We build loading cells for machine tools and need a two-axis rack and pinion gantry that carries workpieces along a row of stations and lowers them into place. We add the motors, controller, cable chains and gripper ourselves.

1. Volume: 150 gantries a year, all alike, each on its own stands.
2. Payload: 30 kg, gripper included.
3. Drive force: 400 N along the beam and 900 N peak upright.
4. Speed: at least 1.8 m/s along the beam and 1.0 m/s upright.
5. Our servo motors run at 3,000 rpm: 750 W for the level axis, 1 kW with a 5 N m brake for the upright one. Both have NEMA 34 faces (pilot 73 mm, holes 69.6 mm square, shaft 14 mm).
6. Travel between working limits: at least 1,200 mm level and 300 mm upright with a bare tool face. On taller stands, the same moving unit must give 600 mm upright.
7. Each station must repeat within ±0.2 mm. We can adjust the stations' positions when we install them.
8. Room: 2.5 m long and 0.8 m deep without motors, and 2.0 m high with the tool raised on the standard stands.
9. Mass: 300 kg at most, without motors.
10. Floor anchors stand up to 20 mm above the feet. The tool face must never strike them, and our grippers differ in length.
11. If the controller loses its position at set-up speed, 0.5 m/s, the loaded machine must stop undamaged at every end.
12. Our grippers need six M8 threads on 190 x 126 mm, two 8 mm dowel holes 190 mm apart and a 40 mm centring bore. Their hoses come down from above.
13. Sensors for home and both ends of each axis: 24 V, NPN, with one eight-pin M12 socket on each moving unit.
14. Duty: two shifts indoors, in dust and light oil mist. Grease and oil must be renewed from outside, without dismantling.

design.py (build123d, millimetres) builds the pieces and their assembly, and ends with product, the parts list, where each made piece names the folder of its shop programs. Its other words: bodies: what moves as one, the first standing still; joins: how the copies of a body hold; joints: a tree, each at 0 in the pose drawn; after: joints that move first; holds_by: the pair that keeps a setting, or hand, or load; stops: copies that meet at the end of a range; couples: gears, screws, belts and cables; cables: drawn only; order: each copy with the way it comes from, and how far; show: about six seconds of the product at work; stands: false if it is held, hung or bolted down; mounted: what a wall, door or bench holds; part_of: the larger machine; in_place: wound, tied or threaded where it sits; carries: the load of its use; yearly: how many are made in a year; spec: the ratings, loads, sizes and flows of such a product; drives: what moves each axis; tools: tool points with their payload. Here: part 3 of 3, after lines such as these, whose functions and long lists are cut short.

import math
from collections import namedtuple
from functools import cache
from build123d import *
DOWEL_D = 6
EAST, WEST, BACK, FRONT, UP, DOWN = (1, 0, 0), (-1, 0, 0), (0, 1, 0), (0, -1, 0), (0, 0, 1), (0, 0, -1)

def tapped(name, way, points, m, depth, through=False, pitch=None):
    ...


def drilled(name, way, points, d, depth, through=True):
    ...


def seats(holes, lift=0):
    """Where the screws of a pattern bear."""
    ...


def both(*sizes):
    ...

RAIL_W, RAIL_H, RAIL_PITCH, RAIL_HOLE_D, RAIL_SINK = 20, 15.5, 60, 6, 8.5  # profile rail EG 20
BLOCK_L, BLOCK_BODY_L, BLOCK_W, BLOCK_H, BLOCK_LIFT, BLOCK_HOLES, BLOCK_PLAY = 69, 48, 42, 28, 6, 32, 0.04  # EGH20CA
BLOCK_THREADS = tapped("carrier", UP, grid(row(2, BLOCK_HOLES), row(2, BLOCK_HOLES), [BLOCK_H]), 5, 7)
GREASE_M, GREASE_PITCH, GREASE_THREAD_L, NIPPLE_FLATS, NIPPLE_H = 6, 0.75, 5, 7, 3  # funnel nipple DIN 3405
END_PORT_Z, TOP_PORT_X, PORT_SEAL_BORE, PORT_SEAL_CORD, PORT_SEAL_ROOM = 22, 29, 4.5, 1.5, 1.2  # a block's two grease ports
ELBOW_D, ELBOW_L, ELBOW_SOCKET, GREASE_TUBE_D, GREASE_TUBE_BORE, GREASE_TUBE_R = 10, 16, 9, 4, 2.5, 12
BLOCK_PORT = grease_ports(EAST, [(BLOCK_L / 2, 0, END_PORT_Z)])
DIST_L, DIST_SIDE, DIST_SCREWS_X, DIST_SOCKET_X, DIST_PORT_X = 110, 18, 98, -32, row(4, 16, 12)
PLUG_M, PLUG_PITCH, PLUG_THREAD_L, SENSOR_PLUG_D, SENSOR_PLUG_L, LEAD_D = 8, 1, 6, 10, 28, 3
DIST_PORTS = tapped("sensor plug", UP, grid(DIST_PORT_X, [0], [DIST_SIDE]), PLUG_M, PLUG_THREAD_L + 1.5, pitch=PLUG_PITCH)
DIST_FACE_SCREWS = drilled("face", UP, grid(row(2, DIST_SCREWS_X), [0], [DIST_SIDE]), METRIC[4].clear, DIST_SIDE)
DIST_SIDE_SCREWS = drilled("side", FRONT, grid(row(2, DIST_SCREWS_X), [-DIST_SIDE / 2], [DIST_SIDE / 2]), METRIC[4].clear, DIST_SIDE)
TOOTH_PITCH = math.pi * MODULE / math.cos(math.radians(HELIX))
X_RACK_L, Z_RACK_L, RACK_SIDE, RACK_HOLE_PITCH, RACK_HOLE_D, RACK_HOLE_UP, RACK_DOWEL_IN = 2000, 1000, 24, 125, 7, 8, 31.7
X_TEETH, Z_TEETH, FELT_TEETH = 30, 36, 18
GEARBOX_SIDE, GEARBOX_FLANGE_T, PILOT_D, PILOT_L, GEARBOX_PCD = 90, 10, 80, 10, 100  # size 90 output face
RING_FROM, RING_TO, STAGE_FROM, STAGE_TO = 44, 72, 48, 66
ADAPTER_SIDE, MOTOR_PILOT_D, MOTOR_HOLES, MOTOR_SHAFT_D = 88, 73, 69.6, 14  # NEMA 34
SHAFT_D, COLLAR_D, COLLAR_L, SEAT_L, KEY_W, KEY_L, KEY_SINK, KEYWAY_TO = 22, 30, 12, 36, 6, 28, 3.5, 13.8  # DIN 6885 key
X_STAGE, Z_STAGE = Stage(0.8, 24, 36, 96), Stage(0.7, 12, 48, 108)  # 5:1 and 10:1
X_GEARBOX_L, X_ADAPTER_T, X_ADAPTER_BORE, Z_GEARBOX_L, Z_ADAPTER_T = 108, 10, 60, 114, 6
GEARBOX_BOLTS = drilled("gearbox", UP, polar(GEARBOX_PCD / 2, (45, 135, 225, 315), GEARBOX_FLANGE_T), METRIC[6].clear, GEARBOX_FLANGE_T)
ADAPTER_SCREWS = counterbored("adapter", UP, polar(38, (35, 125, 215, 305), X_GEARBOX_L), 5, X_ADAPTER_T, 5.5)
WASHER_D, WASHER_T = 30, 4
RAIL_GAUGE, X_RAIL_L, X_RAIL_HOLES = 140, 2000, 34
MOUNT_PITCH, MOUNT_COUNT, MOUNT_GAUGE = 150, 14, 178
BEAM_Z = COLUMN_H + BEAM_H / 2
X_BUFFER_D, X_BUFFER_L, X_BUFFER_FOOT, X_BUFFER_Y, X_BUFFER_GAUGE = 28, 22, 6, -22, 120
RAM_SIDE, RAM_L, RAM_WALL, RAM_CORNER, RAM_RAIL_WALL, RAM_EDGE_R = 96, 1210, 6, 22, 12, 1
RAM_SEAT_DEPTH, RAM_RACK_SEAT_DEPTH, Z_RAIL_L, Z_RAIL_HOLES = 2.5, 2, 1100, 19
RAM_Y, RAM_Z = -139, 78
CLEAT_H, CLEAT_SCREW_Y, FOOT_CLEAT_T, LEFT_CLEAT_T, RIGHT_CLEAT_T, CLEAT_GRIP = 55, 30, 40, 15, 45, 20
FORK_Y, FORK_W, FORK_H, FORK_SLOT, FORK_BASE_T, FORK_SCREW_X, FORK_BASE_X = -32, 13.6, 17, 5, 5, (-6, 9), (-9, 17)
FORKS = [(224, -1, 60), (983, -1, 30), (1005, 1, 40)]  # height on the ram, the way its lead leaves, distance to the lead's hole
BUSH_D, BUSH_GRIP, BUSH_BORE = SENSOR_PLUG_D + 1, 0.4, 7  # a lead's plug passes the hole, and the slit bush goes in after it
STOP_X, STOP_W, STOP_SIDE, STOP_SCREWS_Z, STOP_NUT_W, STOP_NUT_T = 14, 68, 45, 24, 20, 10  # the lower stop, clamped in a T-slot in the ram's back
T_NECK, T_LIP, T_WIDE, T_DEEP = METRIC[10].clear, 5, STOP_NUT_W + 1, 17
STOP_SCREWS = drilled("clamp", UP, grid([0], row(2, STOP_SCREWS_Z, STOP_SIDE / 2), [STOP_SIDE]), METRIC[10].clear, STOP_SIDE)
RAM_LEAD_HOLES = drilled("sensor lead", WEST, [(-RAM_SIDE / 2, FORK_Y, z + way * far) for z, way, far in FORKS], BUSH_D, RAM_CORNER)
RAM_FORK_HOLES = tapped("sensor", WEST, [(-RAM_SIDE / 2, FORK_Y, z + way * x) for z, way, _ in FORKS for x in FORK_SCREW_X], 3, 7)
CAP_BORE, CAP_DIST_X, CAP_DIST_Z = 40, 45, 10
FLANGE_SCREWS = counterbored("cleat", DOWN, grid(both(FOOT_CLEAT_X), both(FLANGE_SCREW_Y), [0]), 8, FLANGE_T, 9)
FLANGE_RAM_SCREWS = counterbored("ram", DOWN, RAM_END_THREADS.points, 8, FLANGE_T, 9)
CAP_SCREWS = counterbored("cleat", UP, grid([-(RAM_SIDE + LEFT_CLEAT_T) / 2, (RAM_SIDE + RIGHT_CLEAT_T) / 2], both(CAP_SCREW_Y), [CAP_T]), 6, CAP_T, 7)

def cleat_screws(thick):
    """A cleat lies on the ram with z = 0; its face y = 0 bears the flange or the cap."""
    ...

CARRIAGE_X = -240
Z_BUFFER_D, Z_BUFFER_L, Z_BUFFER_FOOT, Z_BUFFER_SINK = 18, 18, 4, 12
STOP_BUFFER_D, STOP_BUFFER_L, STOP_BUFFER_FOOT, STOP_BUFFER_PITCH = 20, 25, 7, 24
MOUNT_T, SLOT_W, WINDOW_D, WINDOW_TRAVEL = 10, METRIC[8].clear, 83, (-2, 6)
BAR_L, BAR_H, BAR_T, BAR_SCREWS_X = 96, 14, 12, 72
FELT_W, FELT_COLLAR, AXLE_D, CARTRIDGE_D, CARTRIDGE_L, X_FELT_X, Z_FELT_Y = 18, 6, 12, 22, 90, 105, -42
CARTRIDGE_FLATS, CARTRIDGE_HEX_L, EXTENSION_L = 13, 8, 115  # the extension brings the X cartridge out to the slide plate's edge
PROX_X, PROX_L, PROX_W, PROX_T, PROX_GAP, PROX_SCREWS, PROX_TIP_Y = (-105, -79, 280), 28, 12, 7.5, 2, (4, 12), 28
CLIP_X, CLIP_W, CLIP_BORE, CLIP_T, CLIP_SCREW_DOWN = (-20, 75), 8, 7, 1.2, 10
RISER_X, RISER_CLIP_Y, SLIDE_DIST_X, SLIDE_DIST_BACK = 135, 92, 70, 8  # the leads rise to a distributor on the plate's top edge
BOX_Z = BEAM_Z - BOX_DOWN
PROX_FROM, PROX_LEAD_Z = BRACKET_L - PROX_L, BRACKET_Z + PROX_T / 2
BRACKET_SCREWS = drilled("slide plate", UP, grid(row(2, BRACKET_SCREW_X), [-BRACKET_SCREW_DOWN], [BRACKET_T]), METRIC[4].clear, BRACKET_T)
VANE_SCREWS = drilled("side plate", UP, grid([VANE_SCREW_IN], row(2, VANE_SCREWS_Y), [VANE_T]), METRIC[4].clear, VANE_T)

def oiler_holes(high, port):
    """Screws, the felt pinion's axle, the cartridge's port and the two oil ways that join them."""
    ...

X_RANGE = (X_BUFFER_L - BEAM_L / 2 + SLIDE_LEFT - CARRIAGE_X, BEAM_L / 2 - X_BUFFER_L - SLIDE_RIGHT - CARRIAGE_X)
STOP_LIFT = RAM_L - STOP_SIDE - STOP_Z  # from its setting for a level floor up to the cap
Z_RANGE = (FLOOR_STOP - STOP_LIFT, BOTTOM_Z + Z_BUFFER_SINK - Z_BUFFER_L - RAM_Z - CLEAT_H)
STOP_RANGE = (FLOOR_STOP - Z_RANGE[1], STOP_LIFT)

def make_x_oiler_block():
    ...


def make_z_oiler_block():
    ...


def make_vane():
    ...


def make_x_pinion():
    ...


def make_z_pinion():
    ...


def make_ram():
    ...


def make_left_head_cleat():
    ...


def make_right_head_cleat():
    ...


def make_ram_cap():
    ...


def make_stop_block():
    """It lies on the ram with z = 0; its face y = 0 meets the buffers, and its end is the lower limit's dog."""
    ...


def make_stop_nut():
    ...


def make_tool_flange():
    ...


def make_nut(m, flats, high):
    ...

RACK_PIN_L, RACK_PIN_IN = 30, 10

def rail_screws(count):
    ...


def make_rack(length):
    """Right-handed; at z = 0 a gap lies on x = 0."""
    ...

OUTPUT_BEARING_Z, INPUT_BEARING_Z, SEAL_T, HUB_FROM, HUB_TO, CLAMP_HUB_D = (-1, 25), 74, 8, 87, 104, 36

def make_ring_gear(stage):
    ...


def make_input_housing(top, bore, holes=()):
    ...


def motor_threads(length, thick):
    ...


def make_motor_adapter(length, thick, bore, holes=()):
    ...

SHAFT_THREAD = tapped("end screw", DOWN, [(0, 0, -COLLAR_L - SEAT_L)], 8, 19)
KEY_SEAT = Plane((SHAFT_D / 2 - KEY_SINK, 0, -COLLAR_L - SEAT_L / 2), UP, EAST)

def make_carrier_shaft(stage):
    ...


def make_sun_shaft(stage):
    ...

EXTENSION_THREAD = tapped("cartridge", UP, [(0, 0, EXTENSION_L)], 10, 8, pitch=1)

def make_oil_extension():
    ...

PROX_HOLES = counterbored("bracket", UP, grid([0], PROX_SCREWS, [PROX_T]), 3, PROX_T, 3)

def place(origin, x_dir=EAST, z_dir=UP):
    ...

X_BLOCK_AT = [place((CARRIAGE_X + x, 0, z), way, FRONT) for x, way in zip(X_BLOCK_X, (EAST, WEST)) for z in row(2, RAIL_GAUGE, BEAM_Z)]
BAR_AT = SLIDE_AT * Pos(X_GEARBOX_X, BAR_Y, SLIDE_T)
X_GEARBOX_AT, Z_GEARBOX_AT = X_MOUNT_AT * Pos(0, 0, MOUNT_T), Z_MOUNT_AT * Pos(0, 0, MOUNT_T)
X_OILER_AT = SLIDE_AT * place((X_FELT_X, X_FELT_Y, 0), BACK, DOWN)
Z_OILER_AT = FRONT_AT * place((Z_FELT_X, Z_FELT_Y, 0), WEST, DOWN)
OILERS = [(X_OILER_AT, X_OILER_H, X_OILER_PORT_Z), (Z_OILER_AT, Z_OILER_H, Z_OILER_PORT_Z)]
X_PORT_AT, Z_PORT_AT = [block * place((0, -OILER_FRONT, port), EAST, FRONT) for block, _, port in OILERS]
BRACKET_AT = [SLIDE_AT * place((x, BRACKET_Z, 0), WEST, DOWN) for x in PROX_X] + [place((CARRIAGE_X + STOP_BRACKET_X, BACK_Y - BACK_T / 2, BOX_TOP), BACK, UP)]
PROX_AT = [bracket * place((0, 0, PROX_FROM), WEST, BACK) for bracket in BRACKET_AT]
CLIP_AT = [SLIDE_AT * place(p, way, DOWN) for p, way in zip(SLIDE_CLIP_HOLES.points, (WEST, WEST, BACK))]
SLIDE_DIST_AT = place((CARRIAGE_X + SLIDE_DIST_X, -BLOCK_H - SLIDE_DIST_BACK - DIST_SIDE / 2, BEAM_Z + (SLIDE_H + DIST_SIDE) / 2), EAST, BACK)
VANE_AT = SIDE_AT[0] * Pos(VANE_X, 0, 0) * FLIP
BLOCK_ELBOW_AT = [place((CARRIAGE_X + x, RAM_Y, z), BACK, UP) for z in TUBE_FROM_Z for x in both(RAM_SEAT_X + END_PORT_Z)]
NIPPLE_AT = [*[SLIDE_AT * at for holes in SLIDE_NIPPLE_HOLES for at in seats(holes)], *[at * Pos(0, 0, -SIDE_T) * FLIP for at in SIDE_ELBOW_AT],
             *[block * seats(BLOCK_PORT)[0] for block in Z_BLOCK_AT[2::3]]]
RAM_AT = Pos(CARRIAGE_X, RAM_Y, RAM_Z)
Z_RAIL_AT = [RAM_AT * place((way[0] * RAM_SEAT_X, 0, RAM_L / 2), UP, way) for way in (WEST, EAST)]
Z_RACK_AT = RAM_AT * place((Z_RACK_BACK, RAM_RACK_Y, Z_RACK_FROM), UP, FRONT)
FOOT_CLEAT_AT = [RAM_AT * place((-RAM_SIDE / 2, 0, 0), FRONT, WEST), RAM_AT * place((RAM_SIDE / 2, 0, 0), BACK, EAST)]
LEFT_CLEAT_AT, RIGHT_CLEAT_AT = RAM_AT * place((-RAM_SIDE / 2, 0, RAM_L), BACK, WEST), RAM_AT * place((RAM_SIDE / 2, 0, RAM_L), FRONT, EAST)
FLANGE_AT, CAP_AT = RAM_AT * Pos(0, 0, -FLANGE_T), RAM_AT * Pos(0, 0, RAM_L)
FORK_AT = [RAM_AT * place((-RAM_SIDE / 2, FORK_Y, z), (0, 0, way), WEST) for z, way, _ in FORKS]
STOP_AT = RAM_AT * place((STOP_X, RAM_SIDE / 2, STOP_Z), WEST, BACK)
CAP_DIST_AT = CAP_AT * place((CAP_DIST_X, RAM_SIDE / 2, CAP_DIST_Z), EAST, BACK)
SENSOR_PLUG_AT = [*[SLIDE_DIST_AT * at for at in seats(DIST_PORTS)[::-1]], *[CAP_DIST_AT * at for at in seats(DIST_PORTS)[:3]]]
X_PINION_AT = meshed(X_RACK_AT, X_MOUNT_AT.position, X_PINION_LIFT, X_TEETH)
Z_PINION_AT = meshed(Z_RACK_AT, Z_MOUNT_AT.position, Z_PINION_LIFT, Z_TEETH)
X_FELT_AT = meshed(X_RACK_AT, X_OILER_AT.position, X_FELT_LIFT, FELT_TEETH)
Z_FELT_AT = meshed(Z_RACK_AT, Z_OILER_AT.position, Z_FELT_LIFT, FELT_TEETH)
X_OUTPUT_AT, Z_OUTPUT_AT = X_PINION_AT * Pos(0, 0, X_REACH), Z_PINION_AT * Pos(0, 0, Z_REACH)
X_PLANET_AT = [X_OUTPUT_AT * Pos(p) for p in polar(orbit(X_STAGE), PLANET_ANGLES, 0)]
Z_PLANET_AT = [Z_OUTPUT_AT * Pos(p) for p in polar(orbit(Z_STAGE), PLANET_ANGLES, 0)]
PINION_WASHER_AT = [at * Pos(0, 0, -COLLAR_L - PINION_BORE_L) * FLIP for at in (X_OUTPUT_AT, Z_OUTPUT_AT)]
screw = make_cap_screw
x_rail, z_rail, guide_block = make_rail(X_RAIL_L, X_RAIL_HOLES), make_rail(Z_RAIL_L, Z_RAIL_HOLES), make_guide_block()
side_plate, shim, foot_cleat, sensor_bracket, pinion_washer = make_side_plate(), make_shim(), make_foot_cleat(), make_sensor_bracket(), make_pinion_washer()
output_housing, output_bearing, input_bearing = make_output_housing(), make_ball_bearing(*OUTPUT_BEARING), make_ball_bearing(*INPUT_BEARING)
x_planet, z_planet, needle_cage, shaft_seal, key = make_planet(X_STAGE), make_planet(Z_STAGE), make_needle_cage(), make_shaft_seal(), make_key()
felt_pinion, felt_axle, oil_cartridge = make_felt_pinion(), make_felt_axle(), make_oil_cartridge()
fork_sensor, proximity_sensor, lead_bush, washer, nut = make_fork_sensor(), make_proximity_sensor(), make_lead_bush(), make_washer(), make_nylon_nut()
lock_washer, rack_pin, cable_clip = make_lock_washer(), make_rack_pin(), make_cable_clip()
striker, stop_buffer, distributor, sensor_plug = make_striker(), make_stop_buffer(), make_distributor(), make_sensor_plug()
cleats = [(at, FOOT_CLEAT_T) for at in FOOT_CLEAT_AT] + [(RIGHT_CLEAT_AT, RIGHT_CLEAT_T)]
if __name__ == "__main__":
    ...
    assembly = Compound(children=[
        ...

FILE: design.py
        BAR_AT * place((0, BAR_H / 2, MOUNT_T / 2), EAST, BACK) * make_nut(5, 8, 4.7),  # Lock nut-1
        X_GEARBOX_AT * output_housing,  # X output housing-1
        X_GEARBOX_AT * make_ring_gear(X_STAGE),  # X ring gear-1
        X_GEARBOX_AT * make_input_housing(X_GEARBOX_L - X_ADAPTER_T, X_ADAPTER_BORE, [tapped("adapter", UP, ADAPTER_SCREWS.points, 5, 20, True)]),  # X input housing-1
        X_GEARBOX_AT * make_motor_adapter(X_GEARBOX_L, X_ADAPTER_T, X_ADAPTER_BORE, [ADAPTER_SCREWS]),  # X motor adapter-1
        *[X_GEARBOX_AT * at * screw(5, 12) for at in seats(ADAPTER_SCREWS)],  # X adapter screw
        *[X_GEARBOX_AT * Pos(0, 0, z) * output_bearing for z in OUTPUT_BEARING_Z],  # X output bearing
        X_GEARBOX_AT * Pos(0, 0, INPUT_BEARING_Z) * input_bearing,  # X input bearing-1
        X_GEARBOX_AT * Pos(0, 0, -PILOT_L) * shaft_seal,  # X shaft seal-1
        X_OUTPUT_AT * make_carrier_shaft(X_STAGE),  # X carrier shaft-1
        *[at * needle_cage for at in X_PLANET_AT],  # X needle cage
        *[at * x_planet for at in X_PLANET_AT],  # X planet
        X_GEARBOX_AT * Rot(0, 0, 80) * make_sun_shaft(X_STAGE),  # X sun shaft-1
        Z_GEARBOX_AT * output_housing,  # Z output housing-1
        Z_GEARBOX_AT * make_ring_gear(Z_STAGE),  # Z ring gear-1
        Z_GEARBOX_AT * make_input_housing(Z_GEARBOX_L - Z_ADAPTER_T, MOTOR_PILOT_D, [drilled("motor screw tip", UP, motor_threads(Z_GEARBOX_L, 0).points, 6.6, 12)]),  # Z input housing-1
        Z_GEARBOX_AT * make_motor_adapter(Z_GEARBOX_L, Z_ADAPTER_T, MOTOR_PILOT_D),  # Z motor adapter-1
        *[Z_GEARBOX_AT * Pos(0, 0, z) * output_bearing for z in OUTPUT_BEARING_Z],  # Z output bearing
        Z_GEARBOX_AT * Pos(0, 0, INPUT_BEARING_Z) * input_bearing,  # Z input bearing-1
        Z_GEARBOX_AT * Pos(0, 0, -PILOT_L) * shaft_seal,  # Z shaft seal-1
        Z_OUTPUT_AT * make_carrier_shaft(Z_STAGE),  # Z carrier shaft-1
        *[at * needle_cage for at in Z_PLANET_AT],  # Z needle cage
        *[at * z_planet for at in Z_PLANET_AT],  # Z planet
        Z_GEARBOX_AT * make_sun_shaft(Z_STAGE),  # Z sun shaft-1
        X_PINION_AT * make_x_pinion(),  # X pinion-1
        Z_PINION_AT * make_z_pinion(),  # Z pinion-1
        *[at * KEY_SEAT.location * key for at in (X_OUTPUT_AT, Z_OUTPUT_AT)],  # Key
        *[at * pinion_washer for at in PINION_WASHER_AT],  # Pinion washer
        *[at * Pos(0, 0, WASHER_T) * screw(8, 20) for at in PINION_WASHER_AT],  # Pinion screw
        X_OILER_AT * make_x_oiler_block(),  # X oiler block-1
        Z_OILER_AT * make_z_oiler_block(),  # Z oiler block-1
        *[block * at * screw(4, 20) for block, high, port in OILERS for at in seats(oiler_holes(high, port)[0])],  # Oiler screw
        *[block * Pos(0, 0, high) * felt_axle for block, high, _ in OILERS],  # Felt axle
        *[at * felt_pinion for at in (X_FELT_AT, Z_FELT_AT)],  # Felt pinion
        X_PORT_AT * make_oil_extension(),  # Oil extension-1
        *[at * oil_cartridge for at in (X_PORT_AT * Pos(0, 0, EXTENSION_L), Z_PORT_AT)],  # Oil cartridge
        *[at * sensor_bracket for at in BRACKET_AT],  # Sensor bracket
        *[bracket * at * screw(4, 10) for bracket in BRACKET_AT for at in seats(BRACKET_SCREWS)],  # Bracket screw
        *[at * proximity_sensor for at in PROX_AT],  # Proximity sensor
        *[sensor * at * screw(3, 8) for sensor in PROX_AT for at in seats(PROX_HOLES)],  # Proximity screw
        *[at * cable_clip for at in CLIP_AT],  # Cable clip
        *[at * Pos(0, 0, CLIP_T) * screw(4, 10) for at in CLIP_AT],  # Clip screw
        VANE_AT * make_vane(),  # Vane-1
        *[VANE_AT * at * screw(4, 10) for at in seats(VANE_SCREWS)],  # Vane screw
        *[at * distributor for at in (SLIDE_DIST_AT, CAP_DIST_AT)],  # Sensor distributor
        *[box * at * screw(4, 25) for box, holes in ((SLIDE_DIST_AT, DIST_SIDE_SCREWS), (CAP_DIST_AT, DIST_FACE_SCREWS)) for at in seats(holes)],  # Distributor screw

        *[at * sensor_plug for at in SENSOR_PLUG_AT],  # Sensor plug
        RAM_AT * make_ram(),  # Ram-1
        *[at * z_rail for at in Z_RAIL_AT],  # Z rail
        *[rail * at * screw(5, 16) for rail in Z_RAIL_AT for at in seats(rail_screws(Z_RAIL_HOLES))],  # Z rail screw
        Z_RACK_AT * make_rack(Z_RACK_L),  # Z rack-1
        *[at * foot_cleat for at in FOOT_CLEAT_AT],  # Foot cleat
        LEFT_CLEAT_AT * make_left_head_cleat(),  # Left head cleat-1
        RIGHT_CLEAT_AT * make_right_head_cleat(),  # Right head cleat-1
        *[block * at * screw(8, 35) for block, thick in cleats for at in seats(cleat_screws(thick))],  # Cleat screw
        *[LEFT_CLEAT_AT * at * screw(8, 20) for at in seats(cleat_screws(LEFT_CLEAT_T))],  # Short cleat screw
        CAP_AT * make_ram_cap(),  # Ram cap-1
        *[CAP_AT * at * screw(6, 20) for at in seats(CAP_SCREWS)],  # Cap screw
        FLANGE_AT * make_tool_flange(),  # Tool flange-1
        *[FLANGE_AT * at * screw(8, 25) for at in seats(FLANGE_SCREWS) + seats(FLANGE_RAM_SCREWS)],  # Flange screw
        STOP_AT * make_stop_block(),  # Stop block-1
        STOP_AT * Pos(0, 0, -T_LIP - STOP_NUT_T) * make_stop_nut(),  # Stop nut-1
        *[STOP_AT * at * screw(10, 60) for at in seats(STOP_SCREWS)],  # Stop screw
        *[at * fork_sensor for at in FORK_AT],  # Fork sensor
        *[RAM_AT * at * screw(3, 10) for at in seats(RAM_FORK_HOLES, FORK_BASE_T)],  # Fork screw
        *[RAM_AT * at * lead_bush for at in seats(RAM_LEAD_HOLES)],  # Lead bush
    ])


# ================================================================ the product
def copies(piece, last, first=1):
    return [f"{piece}-{k}" for k in range(first, last + 1)]


def made(name, material, finish):
    return {name: {"folder": name.lower().replace(" ", "_"), "material": material, "finish": finish}}


def female(holes):
    return [{"male": False, "d": holes.d, "pitch": holes.pitch, "from": p, "to": Vector(p) - Vector(holes.way) * holes.depth} for p in holes.points]


def male(d, pitch, length):
    return [{"male": True, "d": d, "pitch": pitch, "from": [0, 0, 0], "to": [0, 0, -length]}]


def ratio(stage):
    return 1 + stage.ring // stage.sun


def gearbox_pieces(axis, stage, length, adapter_t, rating=""):
    unit = {"bought": f"planetary gearbox size 90, {ratio(stage)}:1, 5 arcmin{rating}, pilot {PILOT_D} x {PILOT_L}, keyed shaft {SHAFT_D} x {SEAT_L}, NEMA 34 input"}
    steel, black = {**unit, "material": "steel", "finish": "steel"}, {**unit, "material": "aluminium", "finish": "black paint"}
    return {f"{axis} output housing": black, f"{axis} ring gear": steel, f"{axis} input housing": {**black, "inside": "aluminium"},
            f"{axis} motor adapter": {**unit, "material": "aluminium", "finish": "aluminium", "threads": female(motor_threads(length, adapter_t))},
            f"{axis} output bearing": steel, f"{axis} input bearing": steel, f"{axis} needle cage": steel, f"{axis} planet": steel, f"{axis} sun shaft": steel,
            f"{axis} shaft seal": {**unit, "material": "rubber NBR", "finish": "black rubber"},
            f"{axis} carrier shaft": {**steel, "threads": female(SHAFT_THREAD)}}


def gearbox_case(axis):
    return [f"{axis} {part}-1" for part in ("output housing", "ring gear", "input housing", "motor adapter", "input bearing", "shaft seal")] + copies(f"{axis} output bearing", 2)


def drive_bodies(axis, k):
    return {f"{axis} output": [f"{axis} carrier shaft-1", *copies(f"{axis} needle cage", 3), f"{axis} pinion-1", f"Key-{k}", f"Pinion washer-{k}", f"Pinion screw-{k}"],
            f"{axis} input": [f"{axis} sun shaft-1"], f"{axis} felt": [f"Felt pinion-{k}"], **{f"{axis} planet {n}": [f"{axis} planet-{n}"] for n in (1, 2, 3)}}


def drive_joints(axis, gearbox_at, planets_at, felt_at):
    def hinge(name, on, at):
        return {"name": name, "type": "hinge", "on": on, "moves": name, "at": at.position, "axis": FRONT}

    return [hinge(f"{axis} output", "carriage", gearbox_at), hinge(f"{axis} input", "carriage", gearbox_at * Pos(0, 0, INPUT_BEARING_Z)),
            hinge(f"{axis} felt", "carriage", felt_at * Pos(0, 0, FELT_W / 2)),
            *[hinge(f"{axis} planet {n}", f"{axis} output", at * Pos(0, 0, (STAGE_FROM + STAGE_TO) / 2)) for n, at in enumerate(planets_at, 1)]]


def drive_couples(axis, k, stage, teeth, sense):
    return [{"follows": f"{axis} output", "drive": axis, "ratio": sense * 360 / (teeth * TOOTH_PITCH), "between": [f"{axis} pinion-1", f"{axis} rack-1"]},
            {"follows": f"{axis} felt", "drive": axis, "ratio": sense * 360 / (FELT_TEETH * TOOTH_PITCH), "between": [f"Felt pinion-{k}", f"{axis} rack-1"]},
            {"follows": f"{axis} input", "drive": f"{axis} output", "ratio": ratio(stage), "between": [f"{axis} sun shaft-1", f"{axis} carrier shaft-1"], "unit": True},
            *[{"follows": f"{axis} planet {n}", "drive": f"{axis} output", "ratio": -stage.ring / stage.planet, "between": [f"{axis} planet-{n}", f"{axis} carrier shaft-1"], "unit": True} for n in (1, 2, 3)]]


def put(what, way, travel=70):
    return {"put": [what] if isinstance(what, str) else what, "from": way, "travel": travel}


def group(name, first, *steps):
    return {"group": name, "steps": [{"put": [first] if isinstance(first, str) else first}, *steps]}


def into_mesh(name, aside):
    """It enters clear of the rack and then moves into mesh."""
    return {"put": [f"@{name}"], "path": [Vector(aside) * 5, Vector(FRONT) * 160]}


def column_steps(k):
    """Fillet welds, 6 mm; the saddle is welded behind and at its ends. Both of the beam's seats are milled after welding, and masked from the paint."""
    ways = ((EAST, WEST), (BACK, FRONT))[k - 1]
    return [group(f"column {k}", f"Base plate-{k}", put(f"Column tube-{k}", UP), put(f"Gusset-{2 * k - 1}", ways[0], 100), put(f"Gusset-{2 * k}", ways[1], 100),
                  put(f"Top plate-{k}", UP), put(f"Saddle plate-{k}", UP), put(copies("Gusset", 2 * k + 4, 2 * k + 3), BACK, 100)),
            put(f"@column {k}", UP)]


def column_welds(k):
    return [[a, b, "weld"] for a, b in [(f"Column tube-{k}", f"Base plate-{k}"), (f"Top plate-{k}", f"Column tube-{k}"), (f"Saddle plate-{k}", f"Top plate-{k}"),
                                        *[(g, p) for g in copies("Gusset", 2 * k, 2 * k - 1) for p in (f"Base plate-{k}", f"Column tube-{k}")],
                                        *[(g, p) for g in copies("Gusset", 2 * k + 4, 2 * k + 3) for p in (f"Top plate-{k}", f"Saddle plate-{k}")]]]


def end_steps(k, out, inward):
    return [group(f"end {k}", f"End plate-{k}", put(copies("X buffer", 2 * k, 2 * k - 1), inward), put(copies("X buffer screw", 2 * k, 2 * k - 1), inward)),
            put(f"@end {k}", out), put(copies("End plate screw", 6 * k, 6 * k - 5), out)]


def oiler_steps(axis, k):
    return [put(f"{axis} oiler block-1", BACK), put(copies("Oiler screw", 2 * k, 2 * k - 1), BACK), put([f"Felt axle-{k}", f"Felt pinion-{k}"], BACK)]


def drive_steps(axis, k, aside, extra=()):
    gearbox = [*gearbox_case(axis), *extra, f"{axis} carrier shaft-1", f"{axis} sun shaft-1", *copies(f"{axis} needle cage", 3), *copies(f"{axis} planet", 3)]
    four = lambda piece: copies(piece, 4 * k, 4 * k - 3)
    outward = ((X_OUTPUT_AT, Z_OUTPUT_AT)[k - 1].x_axis.direction)
    return [group(f"{axis} drive", gearbox, put(f"{axis} mount-1", BACK, 130), put(four("Gearbox screw"), BACK),
                  *[{"put": [nut], "path": [Vector(FRONT) * 11, Vector(x, 0, y)]} for nut, (x, y, _) in zip(four("Gearbox nut"), GEARBOX_BOLTS.points)],
                  put(f"Key-{k}", outward, 30), put(f"{axis} pinion-1", BACK), put(f"Pinion washer-{k}", BACK), put(f"Pinion screw-{k}", BACK)),
            into_mesh(f"{axis} drive", aside), put(four("Mount washer"), FRONT), put(four("Lock washer"), FRONT), put(four("Mount screw"), FRONT)]


def lead(body, *points):
    return {"d": LEAD_D, "finish": "black rubber", "through": [[body, Vector(p), Vector(way).normalized()] for p, way in points]}


def plug_tail(k):
    return (SENSOR_PLUG_AT[k] * Pos(0, 0, SENSOR_PLUG_L)).position


def fork_lead(k):
    """From the sensor through its bush, up inside the ram, out through the cap and round into its plug."""
    (z, way, far), face, bend, tail = FORKS[k], -RAM_SIDE / 2, 10, plug_tail(4 + k) - RAM_AT.position
    x, lane, over = (LEAD_D + 0.4) * (1 - k), CAP_BORE / 2 - 14, RAM_L + CAP_DIST_Z + DIST_SIDE / 2 + LEAD_D
    loop = tail.Y + (LEAD_D + 1) * k
    points = [((face - 5.5, FORK_Y, z + way * FORK_BASE_X[1]), (0, 0, way)), ((face - 5.5, FORK_Y, z + way * (far - bend + 1)), (0, 0, way)),
              ((face - 5.5 + bend, FORK_Y, z + way * (far + 1)), EAST), ((face + RAM_CORNER + 2, FORK_Y, z + way * (far + 1)), EAST),
              ((face + RAM_CORNER + 17, FORK_Y, z + way * (far + 1) + 15), UP), ((x, lane, RAM_L - 30), UP), ((x, lane, over - bend), UP), ((x, lane + bend, over), BACK),
              ((x, loop, over), BACK), (((x + tail.X) / 2, loop + (tail.X - x) / 2, (over + tail.Z) / 2), EAST), (tail, FRONT)]
    return lead("ram", *[(RAM_AT.position + Vector(p), direction) for p, direction in points])


def proximity_lead(k):
    """From the sensor along the back of the slide plate, up through the riser clip, and round above the beam into its plug."""
    slide, x, z, bend = Vector(CARRIAGE_X, 0, BEAM_Z), PROX_X[k], PROX_LEAD_Z, 12
    way, tail, fan = (1 if x < RISER_X else -1), plug_tail(k) - slide, RISER_X + (LEAD_D + 0.4) * (k - 1)
    riser, lane = RISER_X + 1.6 * (k - 1), CLIP_T + CLIP_BORE / 2 - BLOCK_H + (-1, 1.8, -1)[k]
    run = [x + way * bend, *[clip + side for clip in CLIP_X for side in both(CLIP_W) if way > 0], riser - way * bend]
    points = [((x, PROX_FROM - BLOCK_H, z), FRONT), ((x, lane + bend, z), FRONT), *[((along, lane, z), (way, 0, 0)) for along in run], ((riser, lane, z + bend), UP),
              ((riser, lane, tail.Z - bend), UP), ((fan, lane + bend, tail.Z), BACK), ((fan, tail.Y, tail.Z), BACK),
              (((fan + tail.X) / 2, tail.Y + (fan - tail.X) / 2, tail.Z), WEST), (tail, FRONT)]
    return lead("carriage", *[(slide + Vector(p), direction) for p, direction in points])


def stop_lead():
    """From the lower limit's sensor over the distributor, and down into its plug."""
    start, tail, bend = (PROX_AT[3] * Pos(0, 0, PROX_T / 2)).position, plug_tail(3), 10
    over = start.Z - bend
    return lead("carriage", (start, DOWN), ((start.X, start.Y + bend, over), BACK), ((tail.X, tail.Y, over), BACK),
                ((tail.X, tail.Y + (over - tail.Z) / 2, (over + tail.Z) / 2), DOWN), (tail, FRONT))


def grease_flow(nipple, port):
    """From a nipple's funnel into a block's port, with a push gun."""
    return {"of": "grease", "bar": 6, "in": (nipple * Pos(0, 0, -2)).position, "out": port.position, "bore": 2}


PLATE, PROFILE, WELDED = "aluminium 6061-T6", "aluminium 6063-T6", "mild steel S235"
BRIGHT, BLACK, WHITE, YELLOW_GREEN = "zinc steel", "blackened steel", "#eceef1 paint", "#bcc95a plastic"
# Pinion screws, buffer screws, sensor and dog screws, felt axles and the oil extension are set with medium-strength threadlocker.
SCREWS = {"Beam screw": ("M8x25", BLACK), "X rail screw": ("M5x16", BRIGHT), "Rack screw": ("M6x30", BRIGHT), "End plate screw": ("M5x16", BLACK),
          "X buffer screw": ("M6x16", BLACK), "Block screw": ("M5x16", BLACK), "Back plate screw": ("M8x25", BRIGHT),
          "Front plate screw": ("M8x20", BRIGHT), "Bottom plate screw": ("M6x20", BRIGHT), "Lower buffer screw": ("M6x20", BLACK), "Upper buffer screw": ("M6x20", BLACK),
          "Mount screw": ("M8x25", BRIGHT), "Bar screw": ("M5x16", BRIGHT), "Draw screw": ("M5x30", BRIGHT), "Pinion screw": ("M8x20", BLACK),
          "Oiler screw": ("M4x20", BLACK), "Bracket screw": ("M4x10", BRIGHT), "Clip screw": ("M4x10", BRIGHT), "Proximity screw": ("M3x8", BRIGHT), "Vane screw": ("M4x10", BRIGHT),
          "Z rail screw": ("M5x16", BLACK), "Cleat screw": ("M8x35", BLACK), "Short cleat screw": ("M8x20", BLACK), "Cap screw": ("M6x20", BRIGHT),
          "Flange screw": ("M8x25", BLACK), "Fork screw": ("M3x10", BLACK), "Stop screw": ("M10x60", BLACK), "Distributor screw": ("M4x25", BRIGHT)}
RACK = "helical rack, module 2, right hand, C45, teeth hardened and ground, 24 x 24"
FELT = "felt lubricating pinion, module 2, 18 teeth, left hand, on a hollow M8 axle"
GREASE_FITTING = {"material": "steel", "threads": male(GREASE_M, GREASE_PITCH, GREASE_THREAD_L)}
GREASE_TUBE = {"bought": f"polyurethane tube {GREASE_TUBE_D} x {GREASE_TUBE_BORE}", "material": "TPU", "finish": "#2f62c9 plastic", "tube": GREASE_TUBE_D}
GREASE_TUBES = copies("Lower grease tube", 2) + copies("Middle grease tube", 2)
PAYLOAD_KG, X_THRUST, Z_THRUST = 30, 400, 900
X_GEARBOX_PIECES = gearbox_pieces("X", X_STAGE, X_GEARBOX_L, X_ADAPTER_T)

product = {
    "name": "Two-axis rack and pinion gantry",
    "yearly": 150,
    "pieces": {
        **{k: v for name in ("Base plate", "Column tube", "Top plate", "Saddle plate", "Gusset") for k, v in made(name, WELDED, WHITE).items()},
        **made("Beam", PROFILE, "aluminium"), **made("Ram", PROFILE, "aluminium"),
        **{k: v for name in ("End plate", "Slide plate", "Back plate", "Side plate", "Front plate", "Bottom plate", "X mount", "Z mount", "Adjuster bar", "X oiler block",
                             "Z oiler block", "Foot cleat", "Left head cleat", "Right head cleat", "Ram cap", "Tool flange") for k, v in made(name, PLATE, "aluminium").items()},
        **made("X pinion", "case-hardening steel 16MnCr5", "steel"), **made("Z pinion", "case-hardening steel 16MnCr5", "steel"),
        **made("Pinion washer", "steel C45", BLACK), **made("Switch dog", WELDED, BRIGHT), **made("Shim", "stainless steel 304", "stainless steel"),
        **made("Sensor bracket", "steel DC01", BRIGHT), **made("Vane", "steel DC01", BRIGHT),
        **made("Striker", WELDED, BRIGHT), **made("Stop block", WELDED, BRIGHT), **made("Stop nut", WELDED, BRIGHT),
        **{name: {"bought": f"ISO4762 {size}", "finish": finish} for name, (size, finish) in SCREWS.items()},
        "Gearbox screw": {"bought": "ISO10642 M6x30", "finish": BRIGHT}, "Gearbox nut": {"bought": "ISO7040 M6", "finish": BRIGHT},
        "Lock nut": {"bought": "ISO4032 M5", "finish": BRIGHT}, "Striker screw": {"bought": "ISO10642 M6x16", "finish": BRIGHT}, "Dog screw": {"bought": "ISO10642 M3x25", "finish": BRIGHT},
        "Mount washer": {"bought": "ISO7089 M8", "finish": BRIGHT}, "Lock washer": {"bought": "split lock washer DIN 7980 M8", "material": "steel", "finish": BRIGHT},
        "Dowel": {"bought": "ISO2338 6x20"}, "Rack dowel": {"bought": f"slotted pin ISO 8752 {DOWEL_D} x {RACK_PIN_L}", "material": "steel", "finish": BLACK},
        "Key": {"bought": "parallel key DIN 6885 A 6 x 6 x 28", "material": "steel", "finish": "steel"},
        "Hole plug": {"bought": "ribbed counterbore plug 14", "material": "TPE", "finish": "black plastic"},
        "X rail": {"bought": f"profile guide rail EGR20 x {X_RAIL_L}, hardened and ground", "material": "steel", "finish": "steel"},
        "Z rail": {"bought": f"profile guide rail EGR20 x {Z_RAIL_L}, hardened and ground", "material": "steel", "finish": "steel"},
        "Guide block": {"bought": "linear ball guide block EGH20CA, light preload", "material": "steel", "finish": BLACK, "grams": 240, "threads": female(BLOCK_THREADS) + female(BLOCK_PORT)},
        "Grease nipple": {"bought": f"funnel grease nipple DIN 3405 A, M{GREASE_M}x{GREASE_PITCH}", "finish": BLACK, **GREASE_FITTING},
        "Grease elbow": {"bought": f"swivel push-in elbow for tube {GREASE_TUBE_D}, M{GREASE_M}x{GREASE_PITCH}", "finish": "nickel", **GREASE_FITTING},
        "Port plug": {"bought": f"screw plug M{GREASE_M}x{GREASE_PITCH}", "finish": BLACK, **GREASE_FITTING},
        "Port seal": {"bought": f"ORING {PORT_SEAL_BORE}x{PORT_SEAL_CORD}", "material": "rubber NBR"},
        "Lower grease tube": GREASE_TUBE, "Middle grease tube": GREASE_TUBE,
        "X rack": {"bought": f"{RACK} x {X_RACK_L}", "material": "steel", "finish": "steel"}, "Z rack": {"bought": f"{RACK} x {Z_RACK_L}, blackened", "material": "steel", "finish": BLACK},
        "X buffer": {"bought": f"polyurethane buffer {X_BUFFER_D} x {X_BUFFER_L}, 90 Shore A", "material": "TPU", "finish": YELLOW_GREEN},
        "Z buffer": {"bought": f"polyurethane buffer {Z_BUFFER_D} x {Z_BUFFER_L}, 90 Shore A", "material": "TPU", "finish": YELLOW_GREEN},
        "Stop buffer": {"bought": f"polyurethane buffer {STOP_BUFFER_D} x {STOP_BUFFER_L}, 90 Shore A", "material": "TPU", "finish": YELLOW_GREEN},
        **X_GEARBOX_PIECES, "X adapter screw": {**X_GEARBOX_PIECES["X planet"], "finish": BLACK},
        **gearbox_pieces("Z", Z_STAGE, Z_GEARBOX_L, Z_ADAPTER_T, ", 35 N m peak output"),
        "Felt pinion": {"bought": FELT, "material": "felt", "finish": "#d9b96a plastic"},
        "Felt axle": {"bought": FELT, "material": "steel", "finish": "steel", "threads": male(8, 1.25, 8)},
        "Oil cartridge": {"bought": "single-point lubricator 15 ml, M10x1", "material": "PA6", "finish": "grey plastic", "grams": 40, "threads": male(10, 1, 6)},
        "Oil extension": {"bought": f"lubricator extension M10x1 x {EXTENSION_L}", "material": "brass", "finish": "nickel", "threads": male(10, 1, 6) + female(EXTENSION_THREAD)},
        "Fork sensor": {"bought": "slotted photo sensor 5 mm, 24 V 35 mA NPN, with lead", "material": "PBT-GF30", "finish": "black plastic", "grams": 8},
        "Proximity sensor": {"bought": "flat inductive proximity sensor 4 mm, 24 V 15 mA NPN, with lead", "material": "PBT-GF30", "finish": "black plastic", "grams": 10},
        "Cable clip": {"bought": f"P-clip {CLIP_BORE} mm for M4", "material": "PA6", "finish": "black plastic"},
        "Lead bush": {"bought": f"slit cable grommet {BUSH_D} x {BUSH_BORE}", "material": "rubber NBR", "finish": "black rubber"},
        "Sensor plug": {"bought": "M8 cable plug, 3 pins, 30 V 3 A", "material": "brass", "finish": "black plastic", "grams": 6, "threads": male(PLUG_M, PLUG_PITCH, PLUG_THREAD_L)},
        "Sensor distributor": {"bought": "passive sensor distributor, four M8 sockets to one M12 socket with 8 pins, 30 V 2 A", "material": "PBT-GF30", "finish": "black plastic",
                               "grams": 60, "threads": female(DIST_PORTS)}},
    "bodies": {
        "frame": [],
        "carriage": [
            "Slide plate-1", "Back plate-1", "Front plate-1", "Bottom plate-1", "X mount-1", "Z mount-1", "Adjuster bar-1", "Draw screw-1", "Lock nut-1", "Vane-1",
            "X oiler block-1", "Z oiler block-1", "Oil extension-1", "Sensor distributor-1", *gearbox_case("X"), *gearbox_case("Z"),
            *[copy for piece, count in (("Guide block", 10), ("Block screw", 40), ("Back plate screw", 14), ("Dowel", 6), ("Side plate", 2), ("Shim", 2), ("Front plate screw", 8),
                                        ("Bottom plate screw", 4), ("Z buffer", 2), ("Lower buffer screw", 2), ("Mount washer", 8), ("Lock washer", 8), ("Mount screw", 8), ("Gearbox screw", 8),
                                        ("Gearbox nut", 8), ("Bar screw", 2), ("X adapter screw", 4), ("Oiler screw", 4), ("Felt axle", 2), ("Oil cartridge", 2),
                                        ("Sensor bracket", 4), ("Bracket screw", 8), ("Proximity sensor", 4), ("Proximity screw", 8), ("Cable clip", 3), ("Clip screw", 3), ("Vane screw", 2),
                                        ("Sensor plug", 4), ("Distributor screw", 2), ("Striker", 2), ("Striker screw", 8), ("Stop buffer", 3), ("Upper buffer screw", 3),
                                        ("Grease nipple", 10), ("Grease elbow", 8), ("Lower grease tube", 2), ("Middle grease tube", 2), ("Port plug", 4), ("Port seal", 4)) for copy in copies(piece, count)]],
        "ram": [
            "Ram-1", "Z rack-1", "Left head cleat-1", "Right head cleat-1", "Ram cap-1", "Tool flange-1", "Sensor distributor-2",
            *copies("Rack screw", 24, 17), *copies("Rack dowel", 4, 3), *copies("Dowel", 8, 7), *copies("Sensor plug", 7, 5), *copies("Distributor screw", 4, 3),
            *[copy for piece, count in (("Z rail", 2), ("Z rail screw", 2 * Z_RAIL_HOLES), ("Foot cleat", 2), ("Cleat screw", 6), ("Short cleat screw", 2), ("Cap screw", 4),
                                        ("Flange screw", 6), ("Fork sensor", 3), ("Fork screw", 6), ("Lead bush", 3)) for copy in copies(piece, count)]],
        "stop": ["Stop block-1", "Stop nut-1", *copies("Stop screw", 2)],
        **drive_bodies("X", 1), **drive_bodies("Z", 2)},
    "joins": [
        *column_welds(1), *column_welds(2),
        *[[plug, "Beam-1", "press"] for plug in copies("Hole plug", 2 * MOUNT_COUNT)],
        *[[pin, other, "press"] for pin in copies("Rack dowel", 2) for other in ("Beam-1", "X rack-1")],
        *[[pin, other, "press"] for pin in copies("Rack dowel", 4, 3) for other in ("Ram-1", "Z rack-1")],
        # The dowels are m6 in H7, a light drive, and lie captive under the mating plate's blind hole and slot; drawn at their nominal size
        *[[dowel, "Slide plate-1", "press"] for dowel in copies("Dowel", 2)], *[[dowel, "Side plate-1", "press"] for dowel in copies("Dowel", 6, 3)],
        *[[dowel, "Ram-1", "press"] for dowel in copies("Dowel", 8, 7)],
        *[[bush, "Ram-1", "press"] for bush in copies("Lead bush", 3)],
        *[[tube, f"Grease elbow-{k}", "press"] for tube, elbows in zip(GREASE_TUBES, ((1, 5), (2, 7), (3, 6), (4, 8))) for k in elbows]],
    "joints": [
        {"name": "X", "type": "slide", "on": "frame", "moves": "carriage", "at": [CARRIAGE_X, -RAIL_H, BEAM_Z], "axis": EAST, "range": X_RANGE},
        # The ram's brake is in the buyer's motor; without it the ram sinks.
        # As built, the stop block is set for these columns on a level floor: the lower limit switches at 19 and the buffers end the stroke at -6, 17 above the anchors.
        # Stop and limit move together: down the T-slot by the length of the tool, or up by as much as the columns are ordered taller, for the whole stroke of 784.
        # Plinths give no more stroke, since the base plates rise with them and lie under the flange.
        {"name": "Z", "type": "slide", "on": "carriage", "moves": "ram", "at": [CARRIAGE_X, RAM_Y, BOX_Z], "axis": UP, "range": Z_RANGE, "after": {"stop setting": STOP_LIFT}},
        # Two M10 screws at 45 N m clamp the stop with 50 kN; it slips at 15 kN, twice what the buffers give at 1 m/s.
        {"name": "stop setting", "type": "slide", "on": "ram", "moves": "stop", "at": STOP_AT.position, "axis": UP, "range": STOP_RANGE, "after": {"Z": Z_RANGE[1]},
         "holds_by": ["Stop nut-1", "Ram-1"]},
        *drive_joints("X", X_GEARBOX_AT, X_PLANET_AT, X_FELT_AT), *drive_joints("Z", Z_GEARBOX_AT, Z_PLANET_AT, Z_FELT_AT)],
    # From its limit switch X brakes to rest from 0.9 m/s, and Z downward from 0.5 m/s, before the buffers. Unbraked, the X buffers take 0.9 m/s and the stop buffers 1 m/s, loaded.
    "stops": [{"joint": "X", "at": X_RANGE[0], "between": ["Striker-1", "X buffer-1"]}, {"joint": "X", "at": X_RANGE[1], "between": ["Striker-2", "X buffer-3"]},
              {"joint": "Z", "at": Z_RANGE[0], "between": ["Stop block-1", "Stop buffer-2"]}, {"joint": "Z", "at": Z_RANGE[1], "between": ["Foot cleat-1", "Z buffer-1"]},
              {"joint": "stop setting", "at": STOP_RANGE[0], "between": ["Stop block-1", "Stop buffer-2"]}, {"joint": "stop setting", "at": STOP_RANGE[1], "between": ["Stop nut-1", "Ram cap-1"]}],
    "couples": [*drive_couples("X", 1, X_STAGE, X_TEETH, -1), *drive_couples("Z", 2, Z_STAGE, Z_TEETH, 1)],
    "drives": [],  # sold without motors: both gearboxes end in open adapters
    "tools": [{"on": "Tool flange-1", "at": FLANGE_AT.position, "payload_kg": PAYLOAD_KG}],
    # One rail: 24 V DC from the buyer's cabinet, on pins 1 (plus) and 3 (0 V) of each distributor's M12 socket; every sensor has a three-core lead and an M8 plug of its own.
    # Carriage distributor, 60 mA: X home, X left limit, X right limit and the Z lower limit, which reads the stop block, on pins 2, 4, 5 and 6.
    # Ram distributor, 105 mA: the Z upper limit, on which Z also homes, and slow-down and end of the whole stroke, on pins 2, 4 and 5; its fourth port is the tool's.
    # Motors, encoders, the Z brake, their drives, the cable chains and the stop circuit are the buyer's.
    "cables": [*[proximity_lead(k) for k in range(3)], stop_lead(), *[fork_lead(k) for k in range(3)]],
    "order": [
        *column_steps(1), *column_steps(2),
        group("beam", "Beam-1", put(copies("Switch dog", 2), FRONT), put(copies("Dog screw", 4), BACK)),
        put("@beam", FRONT, 120), put(copies("Beam screw", 8), FRONT, 90), put(copies("Hole plug", 2 * MOUNT_COUNT), FRONT),
        put("X rack-1", FRONT, 90), put(copies("Rack screw", 16), FRONT, 90), put(copies("Rack dowel", 2), FRONT, 90),
        put(copies("X rail", 2), FRONT), put(copies("X rail screw", 2 * X_RAIL_HOLES), FRONT),
        put(copies("Guide block", 2), WEST, 800), put(copies("Guide block", 4, 3), EAST, 1100),
        put(copies("Port plug", 2), EAST), put(copies("Port plug", 4, 3), WEST), put(copies("Port seal", 4), FRONT),
        *end_steps(1, WEST, EAST), *end_steps(2, EAST, WEST),
        group("slide", "Slide plate-1", put(copies("Dowel", 2), FRONT), put(copies("Grease nipple", 2), UP), put(copies("Grease nipple", 4, 3), DOWN),
              put("Striker-1", WEST), put(copies("Striker screw", 4), WEST), put("Striker-2", EAST), put(copies("Striker screw", 8, 5), EAST),
              *oiler_steps("X", 1), put("Oil extension-1", WEST, 220),
              put(copies("Sensor bracket", 3), BACK), put(copies("Bracket screw", 6), BACK), put(copies("Proximity sensor", 3), UP, 5), put(copies("Proximity screw", 6), UP, 9),
              put("Sensor distributor-1", UP), put(copies("Distributor screw", 2), UP), put(copies("Sensor plug", 3), BACK),
              put(copies("Cable clip", 3), BACK), put(copies("Clip screw", 3), BACK)),
        put("@slide", FRONT, 160), put(copies("Block screw", 16), FRONT),
        group("left side", "Side plate-1", put(copies("Dowel", 4, 3), BACK), put(copies("Dowel", 6, 5), FRONT), put("Vane-1", EAST), put(copies("Vane screw", 2), EAST),
              put(copies("Grease elbow", 6, 5), EAST), put(copies("Grease nipple", 6, 5), WEST)),
        group("right side", "Side plate-2", put(copies("Grease elbow", 8, 7), WEST), put(copies("Grease nipple", 8, 7), EAST)),
        group("front", "Front plate-1", *oiler_steps("Z", 2)),
        group("back", "Back plate-1", put(copies("Stop buffer", 3), UP), put(copies("Upper buffer screw", 3), UP),
              put("Sensor bracket-4", UP), put(copies("Bracket screw", 8, 7), UP), put("Proximity sensor-4", FRONT), put(copies("Proximity screw", 8, 7), WEST, 12)),
        group("stop", "Stop block-1", put("Stop nut-1", FRONT), put(copies("Stop screw", 2), BACK)),
        group("Z unit", "Ram-1", put(copies("Dowel", 8, 7), DOWN), put("Z rack-1", FRONT), put(copies("Rack screw", 24, 17), FRONT), put(copies("Rack dowel", 4, 3), FRONT),
              put("Z rail-1", WEST), put(copies("Z rail screw", Z_RAIL_HOLES), WEST), put("Z rail-2", EAST), put(copies("Z rail screw", 2 * Z_RAIL_HOLES, Z_RAIL_HOLES + 1), EAST),
              put(copies("Lead bush", 3), WEST), put(copies("Fork sensor", 3), WEST), put(copies("Fork screw", 6), WEST),
              put(["Guide block-5", "Guide block-8"], UP, 750), put(copies("Grease elbow", 2), UP), put(["Guide block-6", "Guide block-9"], UP, 750), put(copies("Grease elbow", 4, 3), UP),
              put(["Guide block-7", "Guide block-10"], UP, 750), put(copies("Grease nipple", 10, 9), UP),
              put("Shim-1", WEST), put("@left side", WEST), put(copies("Block screw", 28, 17), WEST),
              # The right side's block screws are only snug until the box is closed and the ram has been run through its stroke.
              put("Shim-2", EAST), put("@right side", EAST), put(copies("Block screw", 40, 29), EAST), {"put": GREASE_TUBES, "in_place": "threaded"},
              put("@back", BACK), put(copies("Back plate screw", 14, 7), BACK), put("@front", FRONT, 160), put(copies("Front plate screw", 8), FRONT),
              put("Bottom plate-1", DOWN, 520), put(copies("Bottom plate screw", 4), DOWN), put(copies("Z buffer", 2), DOWN), put(copies("Lower buffer screw", 2), DOWN),
              # The flange is dowelled and screwed to the ram itself; the cleats then settle on both within the play of their screws.
              put("Tool flange-1", DOWN), put(copies("Flange screw", 6, 5), DOWN), put("Foot cleat-1", WEST), put("Foot cleat-2", EAST),
              put(copies("Cleat screw", 2), WEST), put(copies("Cleat screw", 4, 3), EAST), put(copies("Flange screw", 4), DOWN), put("@stop", UP, 400),
              put("Left head cleat-1", WEST), put(copies("Short cleat screw", 2), WEST), put("Right head cleat-1", EAST), put(copies("Cleat screw", 6, 5), EAST),
              put("Ram cap-1", UP), put(copies("Cap screw", 4), UP),
              put("Sensor distributor-2", BACK), put(copies("Distributor screw", 4, 3), BACK), put(copies("Sensor plug", 7, 5), BACK)),
        put("@Z unit", FRONT, 120), put(copies("Back plate screw", 6), FRONT), put("Sensor plug-4", BACK),
        *drive_steps("X", 1, UP, copies("X adapter screw", 4)),
        group("adjuster", "Adjuster bar-1", put("Draw screw-1", DOWN), put("Lock nut-1", UP)), put("@adjuster", DOWN), put(copies("Bar screw", 2), FRONT),
        *drive_steps("Z", 2, WEST), put("Oil cartridge-1", WEST, 120), put("Oil cartridge-2", DOWN, 130)],
    "show": [{"move": {"Z": 360}, "seconds": 0.8}, {"move": {"X": -480}, "seconds": 0.8}, {"move": {"Z": 20}, "seconds": 0.8}, {"move": {"Z": 360}, "seconds": 0.8},
             {"move": {"X": 780}, "seconds": 1.5}, {"move": {"Z": 20}, "seconds": 0.8}, {"move": {"Z": 360}, "seconds": 0.8}, {"move": {"X": 0, "Z": 20}, "seconds": 1.2}],
    "part_of": "machine loading cell, which brings the motors, the Z brake and the controller",
    "stands": False,
    "mounted": copies("Base plate", 2),
    "carries": [{"on": ["Tool flange-1"], "newtons": 10 * PAYLOAD_KG}],
    "spec": {"grams": 250000, "volts": 24, "mates": [["X motor adapter-1", "NEMA 34"], ["Z motor adapter-1", "NEMA 34"]],
             "flows": [*[grease_flow(NIPPLE_AT[k], block * Pos(TOP_PORT_X, 0, BLOCK_H - 1)) for k, block in zip((2, 0, 3, 1), X_BLOCK_AT)],
                       *[grease_flow(NIPPLE_AT[k], elbow * Pos(0, 0, -GREASE_THREAD_L)) for k, elbow in zip((4, 6, 5, 7), BLOCK_ELBOW_AT)]],
             "loads": [{"joint": "X", "newtons": X_THRUST}, {"joint": "Z", "newtons": Z_THRUST}]},
}
